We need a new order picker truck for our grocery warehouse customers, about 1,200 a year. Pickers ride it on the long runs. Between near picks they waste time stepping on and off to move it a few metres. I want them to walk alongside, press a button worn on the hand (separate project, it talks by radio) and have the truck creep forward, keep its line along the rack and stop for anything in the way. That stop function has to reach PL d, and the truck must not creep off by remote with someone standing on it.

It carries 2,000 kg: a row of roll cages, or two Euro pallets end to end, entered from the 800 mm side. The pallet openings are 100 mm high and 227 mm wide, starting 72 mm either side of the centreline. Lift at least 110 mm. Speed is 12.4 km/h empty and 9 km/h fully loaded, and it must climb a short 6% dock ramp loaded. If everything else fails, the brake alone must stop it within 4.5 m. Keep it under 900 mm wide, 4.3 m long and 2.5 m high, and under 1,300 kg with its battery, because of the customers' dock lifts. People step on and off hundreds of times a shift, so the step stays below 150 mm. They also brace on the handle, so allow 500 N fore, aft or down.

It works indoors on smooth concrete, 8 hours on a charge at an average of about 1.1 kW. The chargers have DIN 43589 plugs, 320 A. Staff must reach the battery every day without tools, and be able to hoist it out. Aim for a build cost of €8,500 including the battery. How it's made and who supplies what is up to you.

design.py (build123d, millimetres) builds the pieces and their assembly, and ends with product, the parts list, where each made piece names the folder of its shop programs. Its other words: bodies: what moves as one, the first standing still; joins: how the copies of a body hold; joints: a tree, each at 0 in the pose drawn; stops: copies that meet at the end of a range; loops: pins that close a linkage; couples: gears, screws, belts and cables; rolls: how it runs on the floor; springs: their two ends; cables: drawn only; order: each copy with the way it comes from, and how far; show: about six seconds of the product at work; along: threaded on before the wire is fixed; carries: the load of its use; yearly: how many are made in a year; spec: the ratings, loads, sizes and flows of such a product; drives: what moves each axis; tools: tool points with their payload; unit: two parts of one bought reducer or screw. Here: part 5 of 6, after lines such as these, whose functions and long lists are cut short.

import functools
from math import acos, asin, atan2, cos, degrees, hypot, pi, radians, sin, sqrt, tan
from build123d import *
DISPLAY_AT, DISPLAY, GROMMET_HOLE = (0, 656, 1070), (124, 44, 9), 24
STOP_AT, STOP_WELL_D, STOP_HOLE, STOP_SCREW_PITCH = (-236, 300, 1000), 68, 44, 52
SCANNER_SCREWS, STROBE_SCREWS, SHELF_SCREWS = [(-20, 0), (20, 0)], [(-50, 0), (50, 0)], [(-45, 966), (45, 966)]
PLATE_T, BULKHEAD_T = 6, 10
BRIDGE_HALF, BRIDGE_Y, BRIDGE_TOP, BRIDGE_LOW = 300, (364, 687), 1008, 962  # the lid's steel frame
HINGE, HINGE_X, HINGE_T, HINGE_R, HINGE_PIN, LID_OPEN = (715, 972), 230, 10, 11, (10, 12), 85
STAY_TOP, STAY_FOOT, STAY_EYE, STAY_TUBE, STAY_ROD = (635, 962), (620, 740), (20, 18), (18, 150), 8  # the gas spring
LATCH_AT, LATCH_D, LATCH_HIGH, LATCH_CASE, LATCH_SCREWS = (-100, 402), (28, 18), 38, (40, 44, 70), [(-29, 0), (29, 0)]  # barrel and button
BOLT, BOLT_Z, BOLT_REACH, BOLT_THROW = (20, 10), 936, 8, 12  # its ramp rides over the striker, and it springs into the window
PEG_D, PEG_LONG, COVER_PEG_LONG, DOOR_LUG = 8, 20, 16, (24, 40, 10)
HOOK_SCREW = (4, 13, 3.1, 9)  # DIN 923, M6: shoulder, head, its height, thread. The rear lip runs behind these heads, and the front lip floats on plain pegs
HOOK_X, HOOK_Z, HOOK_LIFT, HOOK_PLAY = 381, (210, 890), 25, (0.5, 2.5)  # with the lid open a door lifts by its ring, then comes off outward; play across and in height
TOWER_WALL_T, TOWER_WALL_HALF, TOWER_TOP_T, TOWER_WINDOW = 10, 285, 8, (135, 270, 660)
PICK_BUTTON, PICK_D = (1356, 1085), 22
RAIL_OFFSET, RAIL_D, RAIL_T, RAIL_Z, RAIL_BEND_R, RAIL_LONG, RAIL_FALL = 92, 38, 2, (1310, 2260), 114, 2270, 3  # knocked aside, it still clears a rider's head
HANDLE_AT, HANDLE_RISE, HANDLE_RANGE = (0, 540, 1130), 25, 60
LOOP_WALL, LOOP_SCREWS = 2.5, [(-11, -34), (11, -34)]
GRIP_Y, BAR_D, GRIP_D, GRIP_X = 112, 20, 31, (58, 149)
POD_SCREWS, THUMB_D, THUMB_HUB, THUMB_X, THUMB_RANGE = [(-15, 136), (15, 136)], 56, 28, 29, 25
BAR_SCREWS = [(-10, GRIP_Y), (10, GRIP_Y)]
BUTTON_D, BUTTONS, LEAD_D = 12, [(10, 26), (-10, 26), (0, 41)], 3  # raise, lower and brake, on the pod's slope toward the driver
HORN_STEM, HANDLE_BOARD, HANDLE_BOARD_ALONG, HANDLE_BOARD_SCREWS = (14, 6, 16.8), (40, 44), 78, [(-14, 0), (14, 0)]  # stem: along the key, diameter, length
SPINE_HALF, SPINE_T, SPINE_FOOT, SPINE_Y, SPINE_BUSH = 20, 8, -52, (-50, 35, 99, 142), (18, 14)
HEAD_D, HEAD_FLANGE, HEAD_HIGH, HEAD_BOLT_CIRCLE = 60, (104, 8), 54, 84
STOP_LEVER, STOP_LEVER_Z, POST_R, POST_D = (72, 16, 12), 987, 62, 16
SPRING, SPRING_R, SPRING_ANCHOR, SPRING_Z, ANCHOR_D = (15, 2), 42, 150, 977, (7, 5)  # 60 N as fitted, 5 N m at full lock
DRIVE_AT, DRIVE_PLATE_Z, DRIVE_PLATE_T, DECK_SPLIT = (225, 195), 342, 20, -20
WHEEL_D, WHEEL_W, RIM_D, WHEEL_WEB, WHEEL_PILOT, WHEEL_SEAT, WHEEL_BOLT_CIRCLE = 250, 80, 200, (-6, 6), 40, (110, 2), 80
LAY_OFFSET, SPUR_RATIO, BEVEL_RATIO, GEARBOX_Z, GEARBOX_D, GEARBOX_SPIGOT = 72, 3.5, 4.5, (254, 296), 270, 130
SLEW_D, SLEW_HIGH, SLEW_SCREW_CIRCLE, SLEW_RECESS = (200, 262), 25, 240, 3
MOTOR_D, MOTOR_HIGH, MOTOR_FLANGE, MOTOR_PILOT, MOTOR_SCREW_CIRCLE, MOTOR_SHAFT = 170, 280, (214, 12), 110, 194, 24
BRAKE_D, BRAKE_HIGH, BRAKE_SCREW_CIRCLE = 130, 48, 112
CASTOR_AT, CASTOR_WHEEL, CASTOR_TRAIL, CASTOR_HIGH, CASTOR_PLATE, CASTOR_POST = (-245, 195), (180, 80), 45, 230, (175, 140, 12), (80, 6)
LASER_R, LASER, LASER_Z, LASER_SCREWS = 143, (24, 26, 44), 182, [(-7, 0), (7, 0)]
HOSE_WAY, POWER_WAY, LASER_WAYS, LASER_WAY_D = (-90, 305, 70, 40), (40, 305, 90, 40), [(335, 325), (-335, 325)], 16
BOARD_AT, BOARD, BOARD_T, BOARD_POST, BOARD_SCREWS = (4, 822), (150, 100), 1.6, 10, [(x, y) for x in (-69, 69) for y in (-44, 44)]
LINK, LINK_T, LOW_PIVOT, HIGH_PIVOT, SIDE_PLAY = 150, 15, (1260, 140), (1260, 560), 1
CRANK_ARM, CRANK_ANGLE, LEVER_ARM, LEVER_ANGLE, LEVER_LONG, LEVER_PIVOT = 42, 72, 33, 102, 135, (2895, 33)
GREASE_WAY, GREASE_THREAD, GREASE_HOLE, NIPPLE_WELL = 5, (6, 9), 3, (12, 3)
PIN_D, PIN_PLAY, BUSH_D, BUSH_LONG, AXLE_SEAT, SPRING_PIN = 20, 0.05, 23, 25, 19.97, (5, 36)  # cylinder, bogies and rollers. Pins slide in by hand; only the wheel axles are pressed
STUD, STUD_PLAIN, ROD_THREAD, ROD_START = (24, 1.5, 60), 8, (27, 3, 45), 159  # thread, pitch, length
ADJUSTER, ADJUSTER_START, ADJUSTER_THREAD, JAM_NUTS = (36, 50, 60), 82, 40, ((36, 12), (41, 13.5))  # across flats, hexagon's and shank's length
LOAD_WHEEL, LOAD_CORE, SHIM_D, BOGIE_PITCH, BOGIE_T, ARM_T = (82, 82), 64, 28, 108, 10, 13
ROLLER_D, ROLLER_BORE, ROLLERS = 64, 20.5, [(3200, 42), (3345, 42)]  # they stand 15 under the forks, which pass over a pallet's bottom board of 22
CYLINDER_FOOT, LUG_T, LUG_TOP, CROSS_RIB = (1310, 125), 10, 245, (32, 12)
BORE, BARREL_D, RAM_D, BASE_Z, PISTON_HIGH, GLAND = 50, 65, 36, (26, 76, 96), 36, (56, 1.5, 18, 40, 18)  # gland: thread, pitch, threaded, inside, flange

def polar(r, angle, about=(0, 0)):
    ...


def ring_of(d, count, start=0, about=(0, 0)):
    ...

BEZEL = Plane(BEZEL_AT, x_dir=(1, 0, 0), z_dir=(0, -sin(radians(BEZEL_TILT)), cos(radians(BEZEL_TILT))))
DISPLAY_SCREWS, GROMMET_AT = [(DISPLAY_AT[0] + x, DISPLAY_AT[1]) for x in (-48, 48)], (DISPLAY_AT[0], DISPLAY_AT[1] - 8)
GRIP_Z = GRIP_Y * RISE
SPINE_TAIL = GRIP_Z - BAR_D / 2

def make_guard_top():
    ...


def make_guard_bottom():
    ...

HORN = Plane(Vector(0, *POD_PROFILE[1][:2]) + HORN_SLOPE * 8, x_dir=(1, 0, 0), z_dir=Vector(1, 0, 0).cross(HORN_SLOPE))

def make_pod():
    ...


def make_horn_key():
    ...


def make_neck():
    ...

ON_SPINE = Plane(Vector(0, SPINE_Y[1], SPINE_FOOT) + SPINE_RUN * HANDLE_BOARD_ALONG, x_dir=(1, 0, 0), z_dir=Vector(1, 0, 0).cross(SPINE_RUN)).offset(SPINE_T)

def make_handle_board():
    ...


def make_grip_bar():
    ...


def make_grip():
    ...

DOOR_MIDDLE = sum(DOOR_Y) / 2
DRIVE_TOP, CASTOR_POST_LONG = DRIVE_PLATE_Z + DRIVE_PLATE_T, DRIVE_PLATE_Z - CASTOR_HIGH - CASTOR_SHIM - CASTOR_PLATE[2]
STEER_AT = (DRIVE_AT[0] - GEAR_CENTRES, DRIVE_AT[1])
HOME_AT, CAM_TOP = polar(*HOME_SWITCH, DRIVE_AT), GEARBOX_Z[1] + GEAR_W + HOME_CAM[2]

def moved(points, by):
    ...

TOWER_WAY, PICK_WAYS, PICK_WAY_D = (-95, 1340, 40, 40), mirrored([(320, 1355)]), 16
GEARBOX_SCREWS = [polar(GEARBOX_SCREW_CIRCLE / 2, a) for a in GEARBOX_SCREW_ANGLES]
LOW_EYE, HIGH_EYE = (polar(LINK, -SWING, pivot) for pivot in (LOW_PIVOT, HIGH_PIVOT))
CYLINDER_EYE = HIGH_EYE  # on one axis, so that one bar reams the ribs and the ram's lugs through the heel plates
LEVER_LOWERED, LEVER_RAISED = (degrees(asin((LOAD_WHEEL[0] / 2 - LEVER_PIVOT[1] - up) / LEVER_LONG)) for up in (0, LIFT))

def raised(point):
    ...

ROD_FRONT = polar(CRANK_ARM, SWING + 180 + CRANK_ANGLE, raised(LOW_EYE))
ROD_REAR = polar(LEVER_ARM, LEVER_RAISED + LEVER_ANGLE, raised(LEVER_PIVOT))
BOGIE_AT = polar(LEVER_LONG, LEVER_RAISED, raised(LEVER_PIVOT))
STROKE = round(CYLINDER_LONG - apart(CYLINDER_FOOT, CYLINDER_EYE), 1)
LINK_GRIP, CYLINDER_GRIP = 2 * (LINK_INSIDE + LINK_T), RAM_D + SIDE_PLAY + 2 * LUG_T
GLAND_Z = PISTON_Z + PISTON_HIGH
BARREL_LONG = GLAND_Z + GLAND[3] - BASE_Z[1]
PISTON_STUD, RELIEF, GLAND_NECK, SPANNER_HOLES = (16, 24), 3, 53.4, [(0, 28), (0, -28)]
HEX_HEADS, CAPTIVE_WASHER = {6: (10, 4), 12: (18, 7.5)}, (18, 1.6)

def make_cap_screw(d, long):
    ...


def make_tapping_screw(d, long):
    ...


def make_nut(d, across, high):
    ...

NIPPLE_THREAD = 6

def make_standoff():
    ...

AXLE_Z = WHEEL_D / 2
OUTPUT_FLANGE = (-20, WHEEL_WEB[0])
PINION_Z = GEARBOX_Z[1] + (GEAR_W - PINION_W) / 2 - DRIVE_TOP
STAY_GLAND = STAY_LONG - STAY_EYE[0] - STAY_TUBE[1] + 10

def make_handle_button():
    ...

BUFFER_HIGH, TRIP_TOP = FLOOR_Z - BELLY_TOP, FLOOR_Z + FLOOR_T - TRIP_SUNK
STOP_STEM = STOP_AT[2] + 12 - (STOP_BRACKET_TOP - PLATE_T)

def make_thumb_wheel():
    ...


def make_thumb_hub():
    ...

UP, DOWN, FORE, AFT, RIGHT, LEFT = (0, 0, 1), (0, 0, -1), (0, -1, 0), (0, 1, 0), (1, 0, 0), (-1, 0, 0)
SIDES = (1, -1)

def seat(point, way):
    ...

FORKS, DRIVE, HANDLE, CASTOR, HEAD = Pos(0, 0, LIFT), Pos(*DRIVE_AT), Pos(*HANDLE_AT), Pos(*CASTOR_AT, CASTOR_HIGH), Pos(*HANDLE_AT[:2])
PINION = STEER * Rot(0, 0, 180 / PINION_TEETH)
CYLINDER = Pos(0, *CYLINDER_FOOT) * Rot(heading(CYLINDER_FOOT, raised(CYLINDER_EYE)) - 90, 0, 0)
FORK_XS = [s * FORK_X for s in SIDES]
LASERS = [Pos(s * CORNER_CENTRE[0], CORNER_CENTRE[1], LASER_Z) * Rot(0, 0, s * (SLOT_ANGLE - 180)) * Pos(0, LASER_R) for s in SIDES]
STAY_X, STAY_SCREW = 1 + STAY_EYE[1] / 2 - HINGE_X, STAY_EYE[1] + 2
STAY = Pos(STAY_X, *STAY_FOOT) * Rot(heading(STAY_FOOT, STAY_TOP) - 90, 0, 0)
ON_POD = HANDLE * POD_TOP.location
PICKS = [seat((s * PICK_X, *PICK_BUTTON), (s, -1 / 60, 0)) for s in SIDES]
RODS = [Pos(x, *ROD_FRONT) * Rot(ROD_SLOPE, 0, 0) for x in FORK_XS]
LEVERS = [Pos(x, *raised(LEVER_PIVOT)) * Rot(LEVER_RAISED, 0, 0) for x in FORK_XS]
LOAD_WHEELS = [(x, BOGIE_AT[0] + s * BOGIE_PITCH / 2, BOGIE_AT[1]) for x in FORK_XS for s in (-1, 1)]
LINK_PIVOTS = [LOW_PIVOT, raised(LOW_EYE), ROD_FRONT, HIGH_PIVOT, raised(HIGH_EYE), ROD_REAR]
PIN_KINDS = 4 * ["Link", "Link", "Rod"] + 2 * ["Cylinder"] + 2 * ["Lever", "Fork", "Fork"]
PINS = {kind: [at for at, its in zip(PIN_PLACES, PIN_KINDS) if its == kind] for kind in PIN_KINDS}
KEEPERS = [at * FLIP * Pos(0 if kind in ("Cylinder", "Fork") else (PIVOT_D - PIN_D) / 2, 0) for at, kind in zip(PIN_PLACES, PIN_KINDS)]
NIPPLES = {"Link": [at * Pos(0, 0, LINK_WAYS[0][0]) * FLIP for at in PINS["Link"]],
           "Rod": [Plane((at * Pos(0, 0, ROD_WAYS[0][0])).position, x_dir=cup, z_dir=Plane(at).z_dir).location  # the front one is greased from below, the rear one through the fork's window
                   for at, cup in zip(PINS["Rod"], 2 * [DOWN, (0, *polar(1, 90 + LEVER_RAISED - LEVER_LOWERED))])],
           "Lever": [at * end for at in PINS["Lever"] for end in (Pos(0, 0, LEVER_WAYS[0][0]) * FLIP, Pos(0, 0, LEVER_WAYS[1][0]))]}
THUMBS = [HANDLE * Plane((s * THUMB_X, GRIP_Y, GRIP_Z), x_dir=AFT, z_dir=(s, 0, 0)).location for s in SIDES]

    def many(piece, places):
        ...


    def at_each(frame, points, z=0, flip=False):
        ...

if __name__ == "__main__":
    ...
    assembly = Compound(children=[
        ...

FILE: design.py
        *many(make_standoff(), at_each(HANDLE * ON_SPINE.location, HANDLE_BOARD_SCREWS)),  # Handle standoff
        HANDLE * ON_SPINE.location * Pos(0, 0, BOARD_POST) * make_handle_board(),  # Handle board-1
        *many(make_cap_screw(3, 6), at_each(HANDLE * ON_SPINE.location, HANDLE_BOARD_SCREWS, BOARD_POST + BOARD_T)),  # Handle board screw
        HANDLE * make_neck(),  # Handle neck-1
        HANDLE * make_guard_bottom(),  # Guard bottom-1
        *many(make_tapping_screw(4.2, 19), at_each(HANDLE, LOOP_SCREWS, SPINE_FOOT - LOOP_WALL, True)),  # Guard screw
        HANDLE * make_guard_top(),  # Guard top-1
        HANDLE * Pos(0, GRIP_Y, GRIP_Z) * make_grip_bar(),  # Grip bar-1
        *many(make_cap_screw(5, 16), at_each(HANDLE, BAR_SCREWS, SPINE_TAIL - SPINE_T, True)),  # Bar screw
        *many(make_thumb_hub(), THUMBS),  # Thumb wheel hub
        *many(make_thumb_wheel(), THUMBS),  # Thumb wheel
        *many(make_grip(), [HANDLE * seat((s * GRIP_X[0], GRIP_Y, GRIP_Z), (s, 0, 0)) for s in SIDES]),  # Grip
        HANDLE * make_pod(),  # Handle pod-1
        *many(make_tapping_screw(4.2, 19), at_each(HANDLE, POD_SCREWS, SPINE_TAIL - SPINE_T, True)),  # Pod screw
        *many(make_handle_button(), at_each(ON_POD, BUTTONS)),  # Handle button
        *many(make_nut(BUTTON_D, 14, 2.5), at_each(ON_POD, BUTTONS, -LOOP_WALL - 2.5)),  # Handle button nut
        HANDLE * HORN.location * make_horn_key(),  # Horn key-1
    ])


# ======== Product
DARK, LIGHT, BLACK = "#3b404c paint", "#dedbd6 paint", "#1e1f24 paint"
GREY_PLASTIC, LIGHT_PLASTIC, DARK_PLASTIC, ZINC = "#67696d plastic", "#dedbd6 plastic", "#44464f plastic", "zinc steel"
S355, S235 = "structural steel S355", "mild steel S235"


def made(material, finish, *names):
    return {name: {"folder": name.lower().replace(" ", "_"), "material": material, "finish": finish} for name in names}


def stock(kind, *names, **more):
    return {name: {"bought": kind, **more} for name in names}


def unit(kind, finish, grams, *threads, material="steel", **more):
    return {"bought": kind, "finish": finish, "material": material, "grams": grams, **({"threads": [t for group in threads for t in group]} if threads else {}), **more}


COARSE = {3: 0.5, 4: 0.7, 5: 0.8, 6: 1, 8: 1.25, 10: 1.5, 12: 1.75, 16: 2, 20: 2.5}


def thread(d, z0, z1, points=((0, 0),), male=False, pitch=None):
    return [{"male": male, "d": d, "pitch": pitch or COARSE[d], "from": [x, y, z0], "to": [x, y, z1]} for x, y in points]


def copies(name, *numbers):
    """copies("Pin", 3): the first three; copies("Pin", 4, 6): the fourth to the sixth."""
    first, last = numbers if len(numbers) == 2 else (1, numbers[0])
    return [f"{name}-{k}" for k in range(first, last + 1)]


def each(*names):
    return [name if name[-1].isdigit() else f"{name}-1" for name in names]


def joined(how, piece, *others):
    return [[*each(piece, other), how] for other in others]


def paired(how, these, those):
    return [[a, b, how] for a, b in zip(these, those)]


def put(names, way=None, travel=None):
    names = [n if n[0] == "@" else each(n)[0] for n in ([names] if isinstance(names, str) else names)]
    return {"put": names, **({"from": list(way), "travel": travel} if way else {})}


def led(names, *moves):
    return put(names) | {"path": [list(move) for move in moves]}


def group(name, *steps):
    return {"group": name, "steps": list(steps)}


def hinge(name, on, moves, at, axis, **more):
    return {"name": name, "type": "hinge", "on": on, "moves": moves, "at": list(at), "axis": list(axis), **more}


def on(place, *point):
    return list((place * Pos(*point)).position)


def way_of(place, way):
    return list(Vector(*on(place, *way)) - place.position)


GEARBOX = "drive wheel gearbox, spur and bevel reducer 15.75:1, 450 N m"
TRACTION = "three-phase induction motor 24 V 2.6 kW 3000 rpm, 8.3 N m, with sensor bearing encoder"
STEERING = "planetary gear motor 24 V 0.4 kW 46:1, 50 N m, with encoder"
SLEWING = "sealed four-point slewing bearing 130 x 262"
CASTOR_UNIT = "heavy swivel castor 180 x 80, cast polyurethane, 1100 kg"
TYRE = "press-on tyre 250 x 80 on 200, cast polyurethane 93 Shore A on a steel band, 1300 kg"
LOAD_WHEEL_UNIT = "load wheel 82 x 82, cast polyurethane 93 Shore A on a steel core bored 47, 750 kg"
BUSH = "self-lubricating steel-backed PTFE bush ISO 3547 20 x 23 x {}, 140 MPa"  # cylinder and bogies: it runs dry on the chromed pins, at 48 MPa at most
PIVOT_BUSH = "steel-backed acetal-lined bush with grease pockets ISO 3547 25 x 28 x 40, 140 MPa, 70 MPa oscillating"
BRAKE = "spring-applied disc brake 24 V 30 W, 24 N m"  # 10% over, it still spares the gearbox
SCANNER = "2D safety laser scanner 24 V 4 W, type 3, two OSSD outputs"
STROBE = "amber LED strobe 24 V 5 W"
DISCONNECT = "emergency stop disconnect switch 400 A"
SENSOR = "two-channel hollow-shaft Hall angle encoder"
PICK = "push button switch 22 mm, 24 V"
LATCH_UNIT = "push-button slam latch with a sprung bolt, 2 kN, and a two-channel safety switch, 24 V"
GAS_SPRING = "gas spring 8/18, 200 N, stroke 100, with eyes of 10"
THROTTLE = "spring-centred throttle thumb wheel with its own Hall sensor and neutral switch, 3.3 V"

pieces = {
    **made(S355, DARK, "Skirt", "Front bulkhead", "Sill", "Belly plate", "Drive plate", "Castor deck", "Castor post", "Castor foot", "Tower wall", "Chassis rib", "Cylinder lug", "Carriage",
           "Carriage rib", "Ram lug", "Heel plate", "Cross rib", "Handle spine", "Fork", "Fork tip", "Doubler", "Load stop", "Crank plate", "Link plate", "Link tie", "Front eye", "Rod stud", "Push rod", "Rear eye", "Bogie plate", "Cylinder base", "Cylinder barrel"),
    **made(S235, DARK, "Sill cap", "Rear bulkhead", "Battery spacer", "Kick panel", "Battery skid", "Bridge", "Cover lug", "Laser lug", "Pillar", "Tower top", "Tower frame",
           "Hinge cheek", "Hinge lug", "Stay lug", "Door lug", "Disconnect bracket", "Floor stop", "Stop post", "Scanner shelf", "Floor plate", "Tower panel"),
    **made(S235, LIGHT, "Front cover", "Cover tab", "Battery door"),
    **made(S235, BLACK, "Vent grille", "Rail gusset"),
    **made(S355, BLACK, "Guide rail"),
    **made(S235, "#55586a paint", "Pole", "Pole foot"),
    **made(S235, ZINC, "Stop lever", "Home cam", "Castor shim"),
    **made(S355, ZINC, "Keeper", "Striker"),
    **made("free-cutting steel 11SMnPb30", ZINC, "Handle shaft", "Shaft spacer", "Sensor spacer"),
    **made("steel C45", "steel", "Wheel axle"),
    **made("alloy steel 42CrMo4", "steel", "Ring gear", "Steer pinion", "Rod adjuster"),
    **made("alloy steel 42CrMo4", "chrome", "Link pin", "Rod pin", "Lever pin", "Cylinder pin", "Fork pin", "Bogie pin"),
    **made("hardened shaft steel", "chrome", "Ram"),
    **made("cast iron", "cast iron", "Piston", "Cylinder gland", "Wheel hub"),
    **made("alloy steel 42CrMo4", DARK, "Wheel lever"),
    **made("aluminium 6061-T6", "aluminium", "Steer head", "Controller panel", "Grip bar"),
    **made("aluminium A356", BLACK, "Rail clamp"),
    **made("spring steel", "steel", "Centring spring"),
    **made("acetal (POM)", "white plastic", "Fork roller"),
    **made("ABS", GREY_PLASTIC, "Top cover", "Battery lid", "Hood"),
    **made("ABS", LIGHT_PLASTIC, "Tower shell", "Tower back", "Guard top", "Guard bottom"),
    **made("ABS", DARK_PLASTIC, "Handle pod", "Handle neck"),
    **made("ABS", "#f2a63c plastic", "Bezel"),
    **made("ABS", "#f0b62a plastic", "Lamp base", "Lamp cap"),
    **made("acrylic", "#15151a plastic", "Laser window"),  # black, clear to infrared
    **made("PC", "#c9f2d2 plastic", "Lamp lens"),
    **made("rubber NBR", "#f5c531 rubber", "Horn key"),
    **made("foam", "#30323f foam", "Back pad", "Knee pad", "Well plug"),
    **made("rubber NBR", "#2b2d36 rubber", "Grip"),
    **made("rubber NBR", "#5c5b5e rubber", "Floor mat"),
    **made("FR4", "green", "Control board", "Handle board", "Lamp board"),
    **stock("ISO4762 M3x6", "Board screw", "Handle board screw"),
    **stock("ISO4762 M4x10", "Display screw"),
    **stock("ISO4762 M4x12", "Laser screw"),
    **stock("ISO4762 M5x12", "Unit screw", "Scanner screw", "Presence screw"),
    **stock("ISO4762 M5x16", "Bar screw"),
    **stock("ISO4762 M5x10", "Main fuse screw"),
    **stock("ISO4762 M5x40", "Sensor screw"),
    **stock("ISO4762 M6x12", "Latch screw"),  # with thread locker
    **stock("ISO4762 M6x14", "Head screw"),
    **stock("ISO4762 M6x16", "Pinion screw", "Spine screw", "Lever screw"),  # with thread locker
    **stock("ISO4762 M6x20", "Ear screw"),  # 3 N m
    **stock("ISO4762 M6x25", "Steer motor screw"),
    **stock("ISO4762 M6x40", "Plug screw"),
    **stock("ISO4762 M6x60", "Brake screw"),
    **stock("ISO4762 M8x16", "Panel screw", "Pole screw"),
    **stock("ISO4762 M8x20", "Striker screw"),  # with thread locker
    **stock("ISO4762 M8x25", "Pump screw", "Motor screw"),
    **stock("ISO4762 M8x40", "Clamp screw"),  # 11 N m
    **stock("ISO4762 M12x25", "Castor screw"),
    **stock("ISO4762 M10x40", "Slewing screw"),
    **stock("ISO4762 M10x50", "Gearbox screw"),
    **stock("ISO4017 M12x25", "Wheel bolt"),  # with thread locker, as are all screws of the drive unit and the castor
    **stock("ISO7380 M4x8", "Lamp screw", "Receiver screw"),
    **stock("ISO7380 M5x12", "Disconnect screw"),
    **stock("ISO7380 M6x10", "Tower panel screw", finish="blackened steel"),
    **dict.fromkeys(("Top screw", "Back screw", "Strap screw"), unit("button head screw M6 x 12 with a captive washer of 18, ISO 10644", "blackened steel", 6, thread(6, 0, CAPTIVE_WASHER[1] - 12, male=True))),
    **stock("ISO4017 M6x16", "Cover screw"),  # they stand above the battery, under its lid
    **stock("ISO10642 M6x16", "Floor screw", "Shelf screw"),
    **stock("ISO4026 M6x12", "Trip screw"),  # with a locking patch
    **stock("CLINCH M6", "Trip nut"),
    **{name: unit(f"shoulder screw ISO 7379 10 x {long}, M8", "blackened steel", 14 + long / 2, thread(8, -long, -long - 13, male=True)) for name, long in (("Hinge screw", HINGE_PIN[1]), ("Stay screw", STAY_SCREW))},
    **{name: unit(f"spring anchor post M6, groove at {long}", ZINC, 4 + long / 5, thread(6, 0, -6, male=True)) for name, long in (("Lever anchor", STOP_LEVER_Z - SPRING_Z), ("Bridge anchor", BRIDGE_TOP - PLATE_T - SPRING_Z))},
    **stock("ISO7380 M6x12", "Keeper screw"),  # with thread locker
    "Stud nut": unit("thin nut ISO 8675 M24 x 1.5", ZINC, 62, thread(STUD[0], 0, JAM_NUTS[0][1], pitch=STUD[1])),
    "Jam nut": unit("thin nut ISO 4035 M27", ZINC, 90, thread(ROD_THREAD[0], 0, JAM_NUTS[1][1], pitch=ROD_THREAD[1])),
    **stock("ISO2338 8x16", "Cover peg"),
    **stock("ISO2338 8x20", "Hook peg"),
    "Hook screw": unit("slotted shoulder screw DIN 923 M6 x 4, 8.8, with a locking patch", ZINC, 7, thread(6, -HOOK_SCREW[0], -HOOK_SCREW[0] - HOOK_SCREW[3], male=True)),
    **stock("TAPPING 2.9x9.5", "Lamp board screw"),
    **stock("TAPPING 4.2x16", "Hood screw", "Shell screw"),
    **stock("TAPPING 4.2x19", "Lid screw", "Guard screw", "Pod screw"),
    **stock("BEARING 6204", "Wheel bearing inner", "Wheel bearing outer"),
    "Wheel shim": unit("shim ring DIN 988 20 x 28 x 1", "steel", 2.4),
    **stock("BEARING 6005", "Head bearing inner", "Head bearing outer"),
    **stock("ORING 45x3", "Gland O-ring"),
    "Spring pin": unit("spring pin ISO 8752 5 x 36", "blackened steel", 3, material="spring steel"),
    **stock(PIVOT_BUSH, "Link bush", "Lever bush", finish="bronze", material="bronze", grams=34),
    **dict.fromkeys(("Link nipple", "Lever nipple"), unit("flush grease nipple DIN 3405 A, M6 x 1", ZINC, 2, thread(GREASE_THREAD[0], 0, -NIPPLE_THREAD, male=True))),
    "Rod nipple": unit("angled grease nipple DIN 3405 C, M6 x 1", ZINC, 8, thread(GREASE_THREAD[0], 0, -NIPPLE_THREAD, male=True)),
    **stock(BUSH.format(BUSH_LONG), "Cylinder bush", finish="bronze", material="bronze", grams=20),
    **stock(BUSH.format(BOGIE_T), "Bogie bush", finish="bronze", material="bronze", grams=8),
    "Wheel core": unit(LOAD_WHEEL_UNIT, "steel", 1090),
    "Load tyre": unit(LOAD_WHEEL_UNIT, "#b0702c rubber", 210, material="polyurethane"),
    "Tyre band": unit(TYRE, "steel", 2020),
    "Drive tyre": unit(TYRE, "#b0702c rubber", 1440, material="polyurethane"),
    "Wiper": unit("rod wiper seal 36 x 44 x 7", "blue rubber", 4, material="rubber NBR"),
    "Piston seal": unit("piston seal 50 x 42 x 8", "blue rubber", 7, material="rubber NBR"),

    "Hose elbow": unit("hydraulic swivel elbow M14 x 1.5, 250 bar", ZINC, 70, thread(14, 0, -11, male=True, pitch=1.5)),
    "Breather": unit("sintered breather vent M5", "brass", 2, thread(5, 0, -5, male=True), material="brass"),
    "Pump unit": unit("hydraulic pump unit 24 V 2.2 kW, 160 bar, 7.5 l/min, with relay, check, relief and lowering valves, pressure sensor for the laden speed limit, and 1.5 l tank", BLACK, 15000),
    "Lift switch": unit("inductive limit switch M12, 24 V", "nickel", 30, thread(12, 4, 56, male=True, pitch=1)),
    "Home switch": unit("inductive home switch M12, 24 V, flush, range 2 mm", "nickel", 30, thread(12, 4, 56, male=True, pitch=1)),
    "Door switch": unit("inductive safety switch M12, 24 V, range 6 mm, two outputs", "nickel", 30, thread(12, 4, 56, male=True, pitch=1)),
    "Switch lock nut": unit("thin lock nut M12 x 1", "nickel", 4, thread(12, 0, 4, pitch=1)),
    "Gearbox housing": unit(GEARBOX, BLACK, 21000, thread(10, GEARBOX_Z[1], GEARBOX_Z[1] - 22, GEARBOX_SCREWS), material="cast iron"),
    "Gearbox input pinion": unit(GEARBOX, "steel", 380),
    "Gearbox layshaft": unit(GEARBOX, "steel", 1900),
    "Gearbox wheel shaft": unit(GEARBOX, "steel", 3100, thread(12, OUTPUT_FLANGE[1], OUTPUT_FLANGE[0], ring_of(WHEEL_BOLT_CIRCLE, 5))),
    "Slewing bearing inner": unit(SLEWING, "steel", 3500),
    "Slewing bearing outer": unit(SLEWING, "steel", 4100, thread(10, SLEW_HIGH, 0, ring_of(SLEW_SCREW_CIRCLE, 8, 22.5))),
    "Traction motor stator": unit(TRACTION, "aluminium", 19000, thread(6, MOTOR_HIGH, MOTOR_HIGH - 16, ring_of(BRAKE_SCREW_CIRCLE, 3, 30))),
    "Traction motor rotor": unit(TRACTION, "steel", 9500),
    "Brake": unit(BRAKE, ZINC, 3600),
    "Brake disc": unit(BRAKE, "steel", 350),
    "Steer motor": unit(STEERING, BLACK, 6200),
    "Steer motor shaft": unit(STEERING, "steel", 350, thread(6, PINION_Z, PINION_Z + 16)),
    "Pinion key": unit("parallel key DIN 6885 6 x 6 x 25", "steel", 7),
    "Pinion washer": unit("shaft end washer 6.6 x 28 x 3", ZINC, 14),
    "Castor plate": unit(CASTOR_UNIT, ZINC, 2400),
    "Castor fork": unit(CASTOR_UNIT, ZINC, 2100),
    "Castor wheel": unit(CASTOR_UNIT, "#b0702c rubber", 5400, material="polyurethane"),
    "Traction inverter": unit("AC traction motor controller 24 V 350 A, CAN", "black plastic", 2700, material="aluminium"),
    "Steer controller": unit("steering motor controller 24 V 70 A, CAN", "black plastic", 1000, material="aluminium"),
    "Main contactor": unit("main contactor 24 V 400 A, with an auxiliary contact", "black plastic", 1300, material="plastic"),
    "Main fuse": unit("fuse holder with a strip fuse of 300 A", "red plastic", 160, material="plastic"),
    "Fuse block": unit("fuse block with fuses of 250, 160 and 30 A on one bar, and one of 10 A apart", "red plastic", 420, material="plastic"),
    "Safety controller": unit("two-channel safety controller 24 V 3 W, PL d, sixteen inputs, four outputs of 2 A", "yellow plastic", 350, material="plastic"),
    "Converter": unit("DC/DC converter 24 V to 12 V, 100 W", "aluminium", 450, material="aluminium"),
    "Travel alarm": unit("horn and travel alarm 24 V 6 W", "black plastic", 200, material="plastic"),
    **dict.fromkeys(("Board standoff", "Handle standoff"), unit("hexagon spacer M3 x 10, male and female", "brass", 2, thread(3, 0, -6, male=True), thread(3, BOARD_POST, BOARD_POST - 7), material="brass")),
    "Battery": unit("lead-acid traction battery 24 V 465 Ah, 12 cells 3 PzS in a steel tray", "#2e3036 paint", 352000),
    "Battery socket": unit("battery connector DIN 43589, 320 A, truck half", "black plastic", 380, material="plastic"),
    "Battery plug": unit("battery connector DIN 43589, 320 A, battery half with bail", "black plastic", 420, material="plastic"),
    "Point laser": unit("laser distance sensor 24 V 1 W", "black plastic", 45, thread(4, 0, 9, LASER_SCREWS), material="plastic"),
    "Laser scanner": unit(SCANNER, "#1f62c9 plastic", 190, thread(5, 0, 10, SCANNER_SCREWS), material="aluminium"),
    "Scanner window": unit(SCANNER, "black plastic", 60, material="PC"),
    "Strobe": unit(STROBE, "black plastic", 220, thread(5, 0, 10, STROBE_SCREWS), material="plastic"),
    "Strobe lens": unit(STROBE, "#b8560c plastic", 90, material="PC"),
    "Emergency disconnect": unit(DISCONNECT, "black plastic", 900, thread(5, 0, -10, ring_of(STOP_SCREW_PITCH, 2)), thread(8, STOP_STEM, STOP_STEM + 10, male=True), material="plastic"),
    "Emergency stop button": unit("red mushroom knob M8 for the emergency stop", "red plastic", 25, thread(8, 0, 11), material="plastic"),
    "Display": unit("truck display with keypad and key switch, 12 V, CAN", "black plastic", 120, thread(4, 0, 7, moved(DISPLAY_SCREWS, (-DISPLAY_AT[0], -DISPLAY_AT[1]))), material="plastic"),
    "Finger ring": unit("snap-in finger ring for a hole of 38", "#c4c6ca plastic", 3, material="PA6"),
    "Skirt plug": unit("snap-in blanking plug for a hole of 56", "#3b404c plastic", 12, material="HDPE"),
    "Dome plug": unit("snap-in dome plug for a hole of 8", LIGHT_PLASTIC, 1, material="PA6"),
    "Gas spring rod": unit(GAS_SPRING, "chrome", 90),
    "Gas spring tube": unit(GAS_SPRING, BLACK, 150),
    "Latch housing": unit(LATCH_UNIT, "blackened steel", 480),
    "Latch bolt": unit(LATCH_UNIT, ZINC, 60),
    "Handle button": unit("push button switch 12 mm, changeover, IP67, with leads", "black plastic", 5, thread(BUTTON_D, 0, -12, male=True, pitch=0.75), material="plastic"),
    "Handle button nut": unit("panel nut M12 x 0.75", "nickel", 1, thread(BUTTON_D, 0, 2.5, pitch=0.75), material="brass"),
    "Floor buffer": unit("rubber-metal buffer 30 x 49, M8 and M6, 20 N/mm", "black rubber", 60, thread(8, 0, -8, male=True), thread(6, BUFFER_HIGH, BUFFER_HIGH - 14)),
    "Presence switch": unit("plunger switch 24 V, IP67, trips at 1.5 of 10 mm", "black plastic", 45, material="plastic"),
    "Anti-static strap": unit("anti-static strap 25 x 3 x 150, conductive, with a crimped steel eye", ZINC, 22),
    "Pick button": unit(PICK, "#eeeeea plastic", 25, thread(PICK_D, 0, -20, male=True, pitch=1), material="plastic"),
    "Pick button nut": unit("panel nut M22 x 1", "black plastic", 2, thread(PICK_D, 0, 5, pitch=1), material="plastic"),
    "Rail plug": unit("soft tube end plug 38, yellow", "yellow rubber", 20, material="TPE"),
    "Rail foot plug": unit("soft tube end plug 38, black", "black rubber", 20, material="TPE"),
    "Load stop plug": unit("soft tube end plug 60 x 30, black", "black rubber", 20, material="TPE"),
    "Radio receiver": unit("radio receiver with antenna in a plastic radome, 12 V, CAN", "#8b8d98 plastic", 110, material="plastic"),
    "Handle sensor": unit(SENSOR, "black plastic", 70, material="plastic"),
    "Handle sensor rotor": unit(SENSOR, "white plastic", 10, material="plastic"),
    "Thumb wheel hub": unit(THROTTLE, "black plastic", 12, material="plastic"),
    "Thumb wheel": unit(THROTTLE, "#a9aac0 plastic", 35, material="plastic"),
    "Spine bush": unit("rubber cable bush 14 x 18 x 8", "black rubber", 1, material="rubber EPDM"),
    **{name: unit(f"cable grommet for a hole of {d} in {t} mm plate", "black rubber", 4, material="rubber EPDM")
       for name, d, t in (("Grommet", GROMMET_HOLE, PLATE_T), ("Deck grommet", LASER_WAY_D, DRIVE_PLATE_T), ("Tower grommet", PICK_WAY_D, TOWER_TOP_T))},
    **{name: unit(f"edge grommet strip for {t} mm plate, cut to length", "black rubber", 10, material="rubber EPDM")
       for name, t in (("Floor duct liner", BULKHEAD_T), ("Power duct liner", BULKHEAD_T), ("Drive plate liner", DRIVE_PLATE_T), ("Deck liner", DRIVE_PLATE_T), ("Tower liner", TOWER_TOP_T))},
}
for name, threads in {"Rod stud": thread(STUD[0], STUD_PLAIN, STUD[2], male=True, pitch=STUD[1]), "Push rod": thread(ROD_THREAD[0], 0, ROD_THREAD[2], pitch=ROD_THREAD[1]),
                      "Rod adjuster": thread(STUD[0], 0, ADJUSTER_THREAD, pitch=STUD[1]) + thread(ROD_THREAD[0], ADJUSTER[1] + 2 * ROD_THREAD[1], sum(ADJUSTER[1:]), male=True, pitch=ROD_THREAD[1]),
                      "Piston": thread(PISTON_STUD[0], PISTON_HIGH + 4, PISTON_HIGH + PISTON_STUD[1], male=True), "Ram": thread(PISTON_STUD[0], 0, PISTON_STUD[1] + 4),
                      "Cylinder gland": thread(GLAND[0], GLAND[3] - GLAND[2], GLAND[3] - RELIEF, male=True, pitch=GLAND[1]),
                      "Cylinder barrel": thread(GLAND[0], BARREL_LONG, BARREL_LONG - GLAND[2], pitch=GLAND[1])}.items():
    pieces[name]["threads"] = threads  # piston and gland go in with thread locker

HANDS = (("right", 0), ("left", 1))


def kept(*numbers):
    """Pins with their keepers, screws and nipples: 1 to 12 in the linkage, 13 and 14 at the cylinder, 15 to 20 in the forks."""
    return [name for n in numbers for name in (f"{PIN_KINDS[n - 1]} pin-{PIN_KINDS[:n].count(PIN_KINDS[n - 1])}", f"Keeper-{n}", f"Keeper screw-{n}", *nipples(n))]


def nipples(n):
    """Those of one pin, with their places."""
    kind = PIN_KINDS[n - 1]
    count, before = len(NIPPLES.get(kind, ())) // len(PINS[kind]), PIN_KINDS[:n - 1].count(kind)
    return {f"{kind} nipple-{k + 1}": NIPPLES[kind][k] for k in range(count * before, count * (before + 1))}


def link_pins(k, *which):
    """Those of one side: 0 to 2 on the crank, 3 and 4 on the upper link, 5 on the lever."""
    return kept(*(6 * k + n + 1 for n in which))


def welded_link(name, plates, k, tie):
    """Two plates on their tie, reamed in line once they are welded."""
    return group(name, put(f"Link tie-{tie}"), put(f"{plates}-{2 * k + 1}", RIGHT, 20), put(f"{plates}-{2 * k + 2}", LEFT, 20))


def pin_steps(n, travel=LINK_GRIP + 7, *further):
    """The pin slides in, its keeper goes into the slot, and the screw and the nipples follow."""
    (shaft, keeper, screw), place = kept(n)[:3], KEEPERS[n - 1]
    return [led(shaft, way_of(place, (0, 0, travel)), *further), led(keeper, way_of(place, (4.2, 0, 0)), way_of(place, (0, 0, 12)), *further), led(screw, way_of(place, (0, 0, 18)), *further),
            *(led(name, way_of(at, (0, 0, 10)), *further) for name, at in nipples(n).items())]


bodies = {
    "chassis": ["Skirt-1"],
    "lid": [*each("Bridge", "Battery lid", "Display", "Grommet", "Steer head", "Handle sensor", "Bridge anchor", "Centring spring", "Latch housing", "Stay screw-2"), *copies("Lid screw", 4), *copies("Head screw", 4),
            *(c for name in ("Hinge cheek", "Latch screw", "Display screw", "Head bearing outer", "Stop post", "Sensor spacer", "Sensor screw") for c in copies(name, 2))],
    "latch": each("Latch bolt"),
    "stay rod": each("Gas spring rod"),
    "stay tube": each("Gas spring tube"),
    "handle": [*each("Handle shaft", "Shaft spacer", "Stop lever", "Lever screw", "Lever anchor", "Handle sensor rotor", "Handle spine", "Spine bush", "Handle neck", "Guard bottom", "Guard top", "Grip bar", "Handle board", "Handle pod", "Horn key"),
               *(c for name in ("Head bearing inner", "Spine screw", "Guard screw", "Bar screw", "Thumb wheel hub", "Grip", "Pod screw", "Handle standoff", "Handle board screw") for c in copies(name, 2)),
               *copies("Handle button", 3), *copies("Handle button nut", 3)],
    "swivel": [*each("Gearbox housing", "Ring gear", "Home cam", "Slewing bearing inner"), *copies("Gearbox screw", 6)],
    "drive wheel": [*each("Gearbox wheel shaft", "Wheel hub", "Tyre band", "Drive tyre"), *copies("Wheel bolt", 5)],
    "layshaft": each("Gearbox layshaft"),
    "rotor": each("Traction motor rotor", "Gearbox input pinion", "Brake disc"),
    "steer pinion": each("Steer motor shaft", "Pinion key", "Steer pinion", "Pinion washer", "Pinion screw"),
    "castor fork": each("Castor fork"),
    "castor wheel": each("Castor wheel"),
    "barrel": each("Cylinder base", "Cylinder barrel", "Cylinder gland", "Gland O-ring", "Wiper", "Hose elbow", "Breather", "Cylinder bush-1"),
    "ram": each("Ram", "Piston", "Piston seal", "Cylinder bush-2"),
    "forks": [*each("Carriage", "Link bush-2", "Link bush-5", "Link bush-8", "Link bush-11"), *copies("Doubler", 4), *copies("Heel plate", 4), *kept(*range(14, 21)),
              *(c for name in ("Carriage rib", "Ram lug", "Load stop", "Load stop plug", "Fork", "Fork tip") for c in copies(name, 2))],
}
joints = [
    hinge("lid", "chassis", "lid", (0, *HINGE), LEFT, range=[0, LID_OPEN], after={"latch": BOLT_THROW}, holds_by=each("Gas spring tube", "Gas spring rod")),
    {"name": "latch", "type": "slide", "on": "lid", "moves": "latch", "at": [*LATCH_AT, BOLT_Z + BOLT[1] / 2], "axis": list(AFT), "range": [0, BOLT_THROW],
     "holds_by": each("Latch housing", "Latch bolt")},  # its own spring throws the bolt
    hinge("stay foot", "chassis", "stay rod", (STAY_X, *STAY_FOOT), RIGHT),
    {"name": "stay", "type": "slide", "on": "stay rod", "moves": "stay tube", "at": on(STAY, 0, 0, STAY_GLAND), "axis": way_of(STAY, UP)},
    hinge("handle", "lid", "handle", (*HANDLE_AT[:2], BRIDGE_TOP + HEAD_HIGH / 2), UP, range=[-HANDLE_RANGE, HANDLE_RANGE]),
    hinge("steer", "chassis", "swivel", (*DRIVE_AT, CAM_TOP + SLEW_HIGH / 2), UP, range=[-90, 90]),
    hinge("drive wheel", "swivel", "drive wheel", (*DRIVE_AT, AXLE_Z), RIGHT),
    hinge("layshaft", "swivel", "layshaft", (DRIVE_AT[0] - LAY_OFFSET, DRIVE_AT[1], GEARBOX_Z[0]), UP),
    hinge("rotor", "chassis", "rotor", (*DRIVE_AT, DRIVE_TOP + MOTOR_HIGH / 2), UP),
    hinge("steer pinion", "chassis", "steer pinion", (*STEER_AT, DRIVE_TOP), UP),
    hinge("castor swivel", "chassis", "castor fork", (*CASTOR_AT, CASTOR_HIGH - 26), UP),
    hinge("castor wheel", "castor fork", "castor wheel", (CASTOR_AT[0], CASTOR_AT[1] + CASTOR_TRAIL, CASTOR_WHEEL[0] / 2), RIGHT),
    hinge("cylinder pivot", "chassis", "barrel", (0, *CYLINDER_FOOT), RIGHT),
    {"name": "lift", "type": "slide", "on": "barrel", "moves": "ram", "at": on(CYLINDER, 0, 0, GLAND_Z), "axis": way_of(CYLINDER, UP), "range": [-STROKE, 0]},
    hinge("ram eye", "ram", "forks", (0, *raised(CYLINDER_EYE)), RIGHT),
]
loops, joins, linkage_steps = [{"between": ["stay tube", "lid"], "at": [STAY_X, *STAY_TOP], "axis": list(RIGHT)}], [], []
for hand, k in HANDS:
    x, n = FORK_XS[k], k + 1
    out = (SIDES[k], 0, 0)
    along, against = way_of(RODS[k], AFT), way_of(RODS[k], FORE)
    bodies |= {
        f"{hand} crank": [*copies("Crank plate", 2 * k + 1, 2 * k + 2), f"Link tie-{2 * k + 1}", *link_pins(k, 0, 1, 2)],
        f"{hand} throttle": [f"Thumb wheel-{n}"],
        f"{hand} door": [f"Battery door-{n}", f"Finger ring-{n}"],
        f"{hand} link": [*copies("Link plate", 2 * k + 1, 2 * k + 2), f"Link tie-{2 * k + 2}", *link_pins(k, 3, 4)],
        f"{hand} rod": [*(f"{name}-{n}" for name in ("Front eye", "Rod stud", "Stud nut", "Rod adjuster", "Jam nut", "Push rod", "Rear eye")), f"Link bush-{6 * k + 3}", f"Link bush-{6 * k + 6}"],
        f"{hand} lever": [f"Wheel lever-{n}", *copies("Lever bush", 2 * k + 1, 2 * k + 2), *link_pins(k, 5), f"Bogie pin-{n}", f"Spring pin-{n}"],
        f"{hand} bogie": [*(c for name in ("Bogie plate", "Bogie bush", "Wheel axle") for c in copies(name, 2 * k + 1, 2 * k + 2)), *copies("Wheel bearing inner", 4 * k + 1, 4 * k + 4),
                          *copies("Wheel shim", 4 * k + 1, 4 * k + 4)],
    }
    joints += [
        hinge(f"{hand} throttle", "handle", f"{hand} throttle", on(THUMBS[k], 0, 0, 14), RIGHT, range=[-THUMB_RANGE, THUMB_RANGE], holds_by=[f"Thumb wheel hub-{n}", f"Thumb wheel-{n}"]),  # it holds no setting; its own spring centres it
        {"name": f"{hand} door", "type": "slide", "on": "chassis", "moves": f"{hand} door", "at": [SIDES[k] * HOOK_X, DOOR_MIDDLE, sum(HOOK_Z) / 2], "axis": list(UP), "range": [0, HOOK_LIFT - PEG_D - 2],
         "after": {"latch": BOLT_THROW, "lid": LID_OPEN}, "lifts_off": True},
        hinge(f"{hand} crank", "chassis", f"{hand} crank", (x, *LOW_PIVOT), RIGHT),
        hinge(f"{hand} link", "chassis", f"{hand} link", (x, *HIGH_PIVOT), RIGHT),
        hinge(f"{hand} rod", f"{hand} crank", f"{hand} rod", (x, *ROD_FRONT), RIGHT),
        hinge(f"{hand} lever", "forks", f"{hand} lever", (x, *raised(LEVER_PIVOT)), RIGHT),
        hinge(f"{hand} bogie", f"{hand} lever", f"{hand} bogie", (x, *BOGIE_AT), RIGHT, range=[round(LEVER_RAISED - LEVER_LOWERED) - 2, 2], holds_by="load"),  # it rocks freely, and the floor keeps it level as the lever swings
    ]
    loops += [{"between": [f"{hand} {a}", b], "at": [x, *at], "axis": list(RIGHT)}
              for a, b, at in (("crank", "forks", raised(LOW_EYE)), ("link", "forks", raised(HIGH_EYE)), ("rod", f"{hand} lever", ROD_REAR))]
    for place, w in (("front", 2 * k + 1), ("rear", 2 * k + 2)):
        wheel, roller = f"{hand} {place} load wheel", f"{hand} {place} roller"
        bodies |= {wheel: [f"Wheel core-{w}", f"Load tyre-{w}", *copies("Wheel bearing outer", 2 * w - 1, 2 * w)], roller: [f"Fork roller-{w}"]}
        joints += [hinge(wheel, f"{hand} bogie", wheel, LOAD_WHEELS[w - 1], RIGHT), hinge(roller, "forks", roller, (x, *raised(ROLLERS[(w - 1) % 2])), RIGHT)]
        joins += [*joined("press", f"Bogie plate-{w}", f"Bogie bush-{w}"), *joined("press", f"Wheel core-{w}", *copies("Wheel bearing outer", 2 * w - 1, 2 * w)),
                  *joined("press", f"Wheel axle-{w}", *copies("Wheel bearing inner", 2 * w - 1, 2 * w), *copies("Bogie plate", 2 * k + 1, 2 * k + 2))]
        linkage_steps.append(group(wheel, put([f"Wheel core-{w}", f"Load tyre-{w}"]),
                                   put([f"Wheel bearing inner-{2 * w - 1}", f"Wheel bearing outer-{2 * w - 1}"], RIGHT, 20), put(f"Wheel axle-{w}", LEFT, 100),
                                   put([f"Wheel bearing inner-{2 * w}", f"Wheel bearing outer-{2 * w}"], LEFT, 30),
                                   put(f"Wheel shim-{2 * w - 1}", RIGHT, 15), put(f"Wheel shim-{2 * w}", LEFT, 15)))
    joins += [*joined("weld", f"Fork-{n}", "Carriage", f"Fork tip-{n}", *copies("Doubler", 2 * k + 1, 2 * k + 2)), *joined("weld", "Carriage", f"Carriage rib-{n}", f"Ram lug-{n}"),
              *joined("weld", f"Load stop-{n}", "Carriage", f"Fork-{n}"), *joined("press", f"Load stop-{n}", f"Load stop plug-{n}"),
              *(j for m in (2 * k + 1, 2 * k + 2) for j in joined("weld", f"Heel plate-{m}", "Carriage", f"Fork-{n}", f"Doubler-{m}")),
              *(j for m, plates in enumerate(("Crank plate", "Link plate"), 2 * k + 1) for j in joined("weld", f"Link tie-{m}", *copies(plates, 2 * k + 1, 2 * k + 2))),
              *joined("weld", f"Front eye-{n}", f"Rod stud-{n}"), *joined("weld", f"Rear eye-{n}", f"Push rod-{n}"), *joined("press", f"Wheel lever-{n}", f"Spring pin-{n}", *copies("Lever bush", 2 * k + 1, 2 * k + 2)),
              *paired("press", [f"{name}-{n}" for name in ("Chassis rib", "Carriage rib", "Front eye", "Chassis rib", "Carriage rib", "Rear eye")], copies("Link bush", 6 * k + 1, 6 * k + 6))]
    linkage_steps += [
        welded_link(f"{hand} crank", "Crank plate", k, 2 * k + 1), welded_link(f"{hand} link", "Link plate", k, 2 * k + 2),
        group(f"{hand} bogie", put(f"Bogie plate-{2 * k + 1}"), put(f"@{hand} front load wheel", LEFT, 20), put(f"@{hand} rear load wheel", LEFT, 20), put(f"Bogie plate-{2 * k + 2}", LEFT, 20),
              put(f"Bogie bush-{2 * k + 1}", RIGHT, 15), put(f"Bogie bush-{2 * k + 2}", LEFT, 15)),
        group(f"{hand} front eye", put(f"Front eye-{n}"), put(f"Rod stud-{n}", AFT, 20), put(f"Link bush-{6 * k + 3}", out, 45), put(f"Stud nut-{n}", along, 50), put(f"Rod adjuster-{n}", along, 35),
              put(f"Jam nut-{n}", along, 50)),
        group(f"{hand} rod", put(f"Push rod-{n}"), put(f"Rear eye-{n}", AFT, 20), put(f"Link bush-{6 * k + 6}", out, 45), put(f"@{hand} front eye", against, 45),
              put(f"@{hand} crank", FORE, 70), *pin_steps(6 * k + 3)),
        group(f"{hand} lever", put(f"Wheel lever-{n}"), put(f"Lever bush-{2 * k + 1}", RIGHT, 45), put(f"Lever bush-{2 * k + 2}", LEFT, 45), put(f"@{hand} bogie", DOWN, 80),
              put(f"Bogie pin-{n}", out, 145), put(f"Spring pin-{n}", way_of(LEVERS[k], UP), 40), put(f"@{hand} rod", UP, 60), *pin_steps(6 * k + 6)),
    ]

joins += [
    # MAG fillet welds; plates that meet edge to edge are butt welded right through
    *joined("weld", "Front bulkhead", "Skirt", *copies("Sill", 2), "Belly plate", "Drive plate", "Castor deck", "Disconnect bracket", *copies("Cover lug", 2), *copies("Battery skid", 3, 4)),
    *(j for n in (1, 2) for j in joined("weld", f"Sill-{n}", "Belly plate", "Rear bulkhead", "Tower wall", f"Sill cap-{n}", f"Pillar-{n}", *copies("Battery skid", 2))),
    *joined("weld", "Rear bulkhead", "Battery spacer", "Kick panel", "Stay lug", *copies("Hinge lug", 2), *copies("Door lug", 4)),
    *joined("weld", "Bridge", *copies("Hinge cheek", 2), *copies("Stop post", 2)),
    *joined("weld", "Skirt", "Drive plate", "Castor deck", *copies("Laser lug", 2)),
    *joined("weld", "Castor deck", "Drive plate", "Castor post"), *joined("weld", "Castor post", "Castor foot"),
    *joined("weld", "Tower wall", "Belly plate", "Tower top", *copies("Pillar", 2), *copies("Chassis rib", 2), *copies("Cylinder lug", 2)),
    *joined("weld", "Belly plate", *copies("Chassis rib", 2), *copies("Cylinder lug", 2), *copies("Floor stop", 2)),
    *joined("weld", "Tower top", "Tower frame", *copies("Pillar", 2), *copies("Chassis rib", 2)),
    *joined("weld", "Cross rib", "Tower wall", *copies("Chassis rib", 2), *copies("Cylinder lug", 2)),
    *joined("weld", "Front cover", *copies("Cover tab", 4)),
    *joined("weld", "Cylinder barrel", "Cylinder base"),
    *joined("weld", "Pole", "Pole foot"),
    *joined("weld", "Guide rail", "Rail gusset"),
    *joined("weld", "Guard top", "Guard bottom"),  # on a hot plate
    *joined("press", "Floor plate", *copies("Trip nut", 2)), *joined("press", "Tyre band", "Wheel hub"), *joined("snap", "Skirt", *copies("Skirt plug", 2)),
    *joined("press", "Front bulkhead", *copies("Hook peg", 4), *copies("Cover peg", 2)), *paired("snap", copies("Battery door", 2), copies("Finger ring", 2)),
    *joined("press", "Cylinder base", "Cylinder bush-1"), *joined("press", "Ram", "Cylinder bush-2"),
    *joined("press", "Battery socket", "Battery plug"),  # its sprung contacts grip it
    *joined("press", "Steer head", *copies("Head bearing outer", 2)),
    *joined("press", "Handle shaft", "Handle sensor rotor", *copies("Head bearing inner", 2)),
    *joined("press", "Traction motor rotor", "Gearbox input pinion", "Brake disc"),  # both slide onto splines
    *joined("press", "Cylinder gland", "Wiper"), *joined("press", "Guide rail", "Rail plug", "Rail foot plug"),
    *joined("snap", "Tower back", *copies("Dome plug", 2)), *joined("snap", "Bridge", "Grommet"), *joined("snap", "Front bulkhead", "Floor duct liner", "Power duct liner"), *joined("snap", "Tower wall", "Floor duct liner-2"),
    *joined("snap", "Drive plate", "Deck grommet", "Drive plate liner"), *joined("snap", "Castor deck", "Deck grommet-2", "Deck liner"), *joined("snap", "Tower top", "Tower liner", *copies("Tower grommet", 2)),
    *joined("press", "Grip bar", *copies("Grip", 2)), *joined("glue", "Grip bar", *copies("Thumb wheel hub", 2)),
    *joined("press", "Top cover", *copies("Well plug", 2)), *joined("press", "Handle spine", "Spine bush"),
    *(j for name in ("Pole", "Guide rail") for j in joined("clamp", name, *copies("Rail clamp", 4))),  # a hard knock swings the rail aside
    *joined("glue", "Front cover", *copies("Vent grille", 2)), *joined("glue", "Skirt", *copies("Laser window", 2)),  # with an elastic adhesive
    *joined("glue", "Top cover", "Bezel"), *joined("glue", "Handle pod", "Horn key"), *joined("glue", "Tower shell", "Back pad"), *joined("glue", "Rear bulkhead", "Knee pad"),
    *joined("glue", "Lamp lens", "Lamp base"), *joined("rests", "Floor mat", "Floor plate"), *(j for skid in copies("Battery skid", 2) for j in joined("rests", "Battery", skid)),
]

SLOPE_UP, SLOPE_DOWN, OFF_SPINE, ALONG_RAM, AGAINST_RAM = tuple(BEZEL.z_dir), tuple(-BEZEL.z_dir), tuple(ON_SPINE.z_dir), way_of(CYLINDER, UP), way_of(CYLINDER, DOWN)

order = [
    # chassis weldment
    # the tower's foot is welded first and reamed in line, before sills and pillars shut the ends of its bores
    group("tower foot", put("Belly plate"), put("Tower wall", UP, 80), put(copies("Cylinder lug", 2), AFT, 130), put(copies("Chassis rib", 2), AFT, 80), put("Cross rib", AFT, 100), put(copies("Floor stop", 2), UP, 70)),
    put("@tower foot"), put("Sill-1", RIGHT, 70), put("Sill-2", LEFT, 70), put(copies("Sill cap", 2), AFT, 20), put("Front bulkhead", FORE, 30), put(copies("Battery skid", 2), UP, 30),
    put(copies("Battery skid", 3, 4), AFT, 30), put([*copies("Cover lug", 2), "Disconnect bracket"], FORE, 30),
    put(copies("Pillar", 2), UP, 620), put("Tower top", UP, 30), put("Tower frame", UP, 30),
    group("rear bulkhead", put("Rear bulkhead"), put(["Battery spacer", "Stay lug", *copies("Door lug", 4)], FORE, 130), put(copies("Hinge lug", 2), UP, 70), put("Kick panel", AFT, 40)), put("@rear bulkhead", UP, 900),
    group("nose", put("Drive plate"), put("Castor deck", LEFT, 30), put("Castor post", DOWN, 30), put("Castor foot", DOWN, 30), put("Skirt", FORE, 360), put(copies("Laser lug", 2), AFT, 260)), put("@nose", FORE, 80),
    put(copies("Hook peg", 4), AFT, 25), put([*copies("Hook screw", 4), *copies("Cover peg", 2)], FORE, 25),
    put(["Link bush-1", "Link bush-4"], RIGHT, 45), put(["Link bush-7", "Link bush-10"], LEFT, 45),
    put([*copies("Floor duct liner", 2), "Power duct liner"], FORE, 25), put([*copies("Deck grommet", 2), "Deck liner", "Drive plate liner", *copies("Tower grommet", 2), "Tower liner"], UP, 35),
    # fork frame
    *linkage_steps,
    group("forks", put("Carriage"), put(copies("Carriage rib", 2), FORE, 30), put(copies("Ram lug", 2), FORE, 30), put(copies("Fork", 2), AFT, 30), put(copies("Heel plate", 4), DOWN, 600), put(copies("Doubler", 4), DOWN, 70),
          put(copies("Fork tip", 2), AFT, 30), put(copies("Load stop", 2), AFT, 30), put(copies("Load stop plug", 2), UP, 30),
          put(["Link bush-2", "Link bush-5"], RIGHT, 110), put(["Link bush-8", "Link bush-11"], LEFT, 110), put("@right lever", DOWN, 120), put("@left lever", DOWN, 120),
          put(copies("Fork roller", 4), DOWN, 70), *(step for n in range(15, 21) for step in pin_steps(n, 180)),
          *(step for hand, k in HANDS for step in (*pin_steps(6 * k + 2), put(f"@{hand} link", FORE, 70), *pin_steps(6 * k + 5)))),
    # cylinder
    group("ram", put("Piston"), put("Piston seal", AGAINST_RAM, 25), put("Ram", ALONG_RAM, 30), put("Cylinder bush-2", RIGHT, 35)),
    group("gland", put("Cylinder gland"), put("Gland O-ring", AGAINST_RAM, 15), put("Wiper", ALONG_RAM, 15)),
    group("cylinder", put("Cylinder base"), put("Cylinder barrel", ALONG_RAM, 20), put("Hose elbow", way_of(CYLINDER, FORE), 20), put("@ram", ALONG_RAM, 80), put("@gland", ALONG_RAM, 330),
          put("Breather", RIGHT, 20), put("Cylinder bush-1", RIGHT, 35)),
    put("@cylinder", AFT, 150), *pin_steps(13, 68, (0, 150, 0)),
    put("@forks", AFT, 200), *pin_steps(14, 60, (0, -200, 0)),
    # the pins in the chassis go in from the inner side, through the tower's window
    *(step for k, s in enumerate(SIDES) for n in (3, 0) for step in pin_steps(6 * k + n + 1, LINK_GRIP + 7, (-s * 8, 36, 0), (0, 0, 450 - LINK_PIVOTS[n][1]), (0, -150, 0))),
    put("Lift switch", UP, 40), put("Switch lock nut-1", UP, 60),
    # drive unit
    *(led(f"Laser window-{n}", (-40 * s, 10, 0), (0, 0, -200)) for n, s in enumerate(SIDES, 1)),
    group("drive wheel", put("Wheel hub"), put(["Tyre band", "Drive tyre"], RIGHT, 90)),
    group("drive unit", put(["Gearbox housing", "Gearbox input pinion", "Gearbox layshaft", "Gearbox wheel shaft"]), put("@drive wheel", RIGHT, 180), put(copies("Wheel bolt", 5), RIGHT, 50), put("Ring gear", UP, 60),
          put("Home cam", UP, 40), put(["Slewing bearing inner", "Slewing bearing outer"], UP, 40), put(copies("Gearbox screw", 6), UP, 70)),
    put("@drive unit", DOWN, 300), put(copies("Slewing screw", 8), UP, 50),
    *(led(f"Point laser-{n}", way_of(at, (0, -21, 0)), (0, 0, -200)) for n, at in enumerate(LASERS, 1)), put(copies("Laser screw", 4), DOWN, 140),
    group("castor", put(["Castor plate", "Castor fork", "Castor wheel"]), put("Castor shim", UP, 20)), put("@castor", DOWN, 150), put(copies("Castor screw", 4), DOWN, 150),
    # electrics
    group("panel", put("Controller panel"), put(["Traction inverter", "Steer controller", "Main contactor", "Fuse block", "Safety controller", "Converter", "Travel alarm"], FORE, 30), put(copies("Unit screw", 14), FORE, 100),
          put(copies("Board standoff", 4), FORE, 20), put("Control board", FORE, 70), put(copies("Board screw", 4), FORE, 60)),
    put("@panel", FORE, 360), put(copies("Panel screw", 4), FORE, 90),
    put("Home switch", UP, 60), put("Switch lock nut-2", UP, 40), put(["Traction motor stator", "Traction motor rotor"], UP, 70), put(copies("Motor screw", 4), UP, 300), put(["Brake", "Brake disc"], UP, 40), put(copies("Brake screw", 3), UP, 70),
    group("steer unit", put(["Steer motor", "Steer motor shaft"]), put("Pinion key", way_of(PINION, RIGHT), 60), put("Steer pinion", DOWN, 30), put("Pinion washer", DOWN, 10), put("Pinion screw", DOWN, 25)),
    put("@steer unit", UP, 90), put(copies("Steer motor screw", 4), UP, 300), put("Pump unit", FORE, 240), put(copies("Pump screw", 4), UP, 40),
    group("scanner", put("Scanner shelf"), put(["Laser scanner", "Scanner window"], SLOPE_UP, 30), put(["Strobe", "Strobe lens"], SLOPE_UP, 30), put(copies("Scanner screw", 4), SLOPE_DOWN, 20)),
    put("@scanner", FORE, 100), put(copies("Shelf screw", 2), AFT, 25), put("Striker", AFT, 20), put(copies("Striker screw", 2), FORE, 30),
    put(copies("Door switch", 2), AFT, 80), put(copies("Switch lock nut", 3, 4), FORE, 70),
    led("Emergency disconnect", (0, 0, -45), (0, -100, 0)), put(copies("Disconnect screw", 2), UP, 30),
    put(["Battery socket", "Main fuse"], UP, 250), put([*copies("Plug screw", 2), *copies("Main fuse screw", 2)], FORE, 60), led("Battery plug", (45, 0, 0), (0, -40, 0), (0, 0, 250)),
    # platform, pole and tower
    put("Tower panel", FORE, 30), put(copies("Tower panel screw", 4), FORE, 20),
    put(copies("Floor buffer", 4), UP, 70), put(copies("Presence switch", 2), UP, 70), put(copies("Presence screw", 4), UP, 70), put("Anti-static strap", DOWN, 20), put("Strap screw", DOWN, 20),
    group("floor", put("Floor plate"), put(copies("Trip nut", 2), DOWN, 10)), put("@floor", UP, 60), put(copies("Floor screw", 4), UP, 30), put(copies("Trip screw", 2), UP, 30),
    put("Floor mat", UP, 30), put("Knee pad", AFT, 30),
    group("pole", put("Pole foot"), put("Pole", UP, 20), put("Lamp base", UP, 130), put("Lamp screw", AFT, 50), put("Lamp board", UP, 90), put(copies("Lamp board screw", 3), UP, 20), put("Lamp lens", UP, 100),
          put("Lamp cap", UP, 50), put("Radio receiver", UP, 30), put("Receiver screw", AFT, 80)),
    put("@pole", UP, 450), put(copies("Pole screw", 4), UP, 450),
    group("tower shell", put("Tower shell"), put("Back pad", FORE, 30), put("Pick button-1", way_of(PICKS[0], UP), 40), put("Pick button-2", way_of(PICKS[1], UP), 40),
          put("Pick button nut-1", way_of(PICKS[0], DOWN), 30), put("Pick button nut-2", way_of(PICKS[1], DOWN), 30)),
    put("@tower shell", FORE, 180), put(copies("Shell screw", 4), AFT, 110), put("Tower back", UP, 600), put(copies("Back screw", 4), AFT, 30), put(copies("Dome plug", 2), FORE, 15),
    group("guide rail", put("Guide rail"), put("Rail gusset", (0, 1, -1), 60), put("Rail plug", (0, *polar(1, -RAIL_FALL)), 30), put("Rail foot plug", DOWN, 30)),
    group("clamped rail", put("@guide rail"), put(["Rail clamp-1", "Rail clamp-3"], RIGHT, 40)), put("@clamped rail", RIGHT, 60), put(["Rail clamp-2", "Rail clamp-4"], LEFT, 40),
    put(["Clamp screw-1", "Clamp screw-3", "Ear screw-1", "Ear screw-3"], RIGHT, 50), put(["Clamp screw-2", "Clamp screw-4", "Ear screw-2", "Ear screw-4"], LEFT, 50),
    # covers
    group("front cover", put("Front cover"), put(copies("Cover tab", 4), AFT, 20), put("Vent grille-1", LEFT, 40), put("Vent grille-2", RIGHT, 40)),
    put("@front cover", FORE, 380), put(copies("Cover screw", 2), AFT, 25), put("Skirt plug-1", RIGHT, 20), put("Skirt plug-2", LEFT, 20),
    group("top cover", put("Top cover"), put("Bezel", SLOPE_UP, 20), put("Hood", UP, 60), put(copies("Hood screw", 2), DOWN, 40)),
    put("@top cover", SLOPE_UP, 160), put(copies("Top screw", 2), UP, 40), put(copies("Well plug", 2), UP, 40), put("Emergency stop button", UP, 20),
    # lid and handle
    group("steer head", put("Steer head"), put(["Head bearing inner-1", "Head bearing outer-1"], DOWN, 20), put(["Head bearing inner-2", "Head bearing outer-2"], UP, 20), put("Handle shaft", UP, 110)),
    group("lid cover", put("Battery lid"), put("Display", UP, 30), put(copies("Display screw", 2), DOWN, 30)),
    group("lid frame", put("Bridge"), put([*copies("Hinge cheek", 2), *copies("Stop post", 2)], DOWN, 30), put(["@steer head"], UP, 60), put(copies("Head screw", 4), UP, 80), put("Shaft spacer", DOWN, 50), put("Stop lever", DOWN, 40),
          put("Lever screw", AFT, 20), put(["Lever anchor", "Bridge anchor", *copies("Sensor spacer", 2)], DOWN, 30), put(["Handle sensor", "Handle sensor rotor"], DOWN, 30), put(copies("Sensor screw", 2), DOWN, 50),
          put("Centring spring", DOWN, 30), put("Grommet", UP, 20), put(["Latch housing", "Latch bolt"], DOWN, 60), put(copies("Latch screw", 2), DOWN, 80)),
    led("@lid frame", (0, 10, 0), (0, 0, 90)), put("Hinge screw-1", LEFT, 30), put("Hinge screw-2", RIGHT, 30),
    led(["Gas spring rod", "Gas spring tube"], (20, 0, 0), (0, -120, -40), (-300, 0, 0)), led(copies("Stay screw", 2), (40, 0, 0), (0, -120, -40), (-300, 0, 0)),
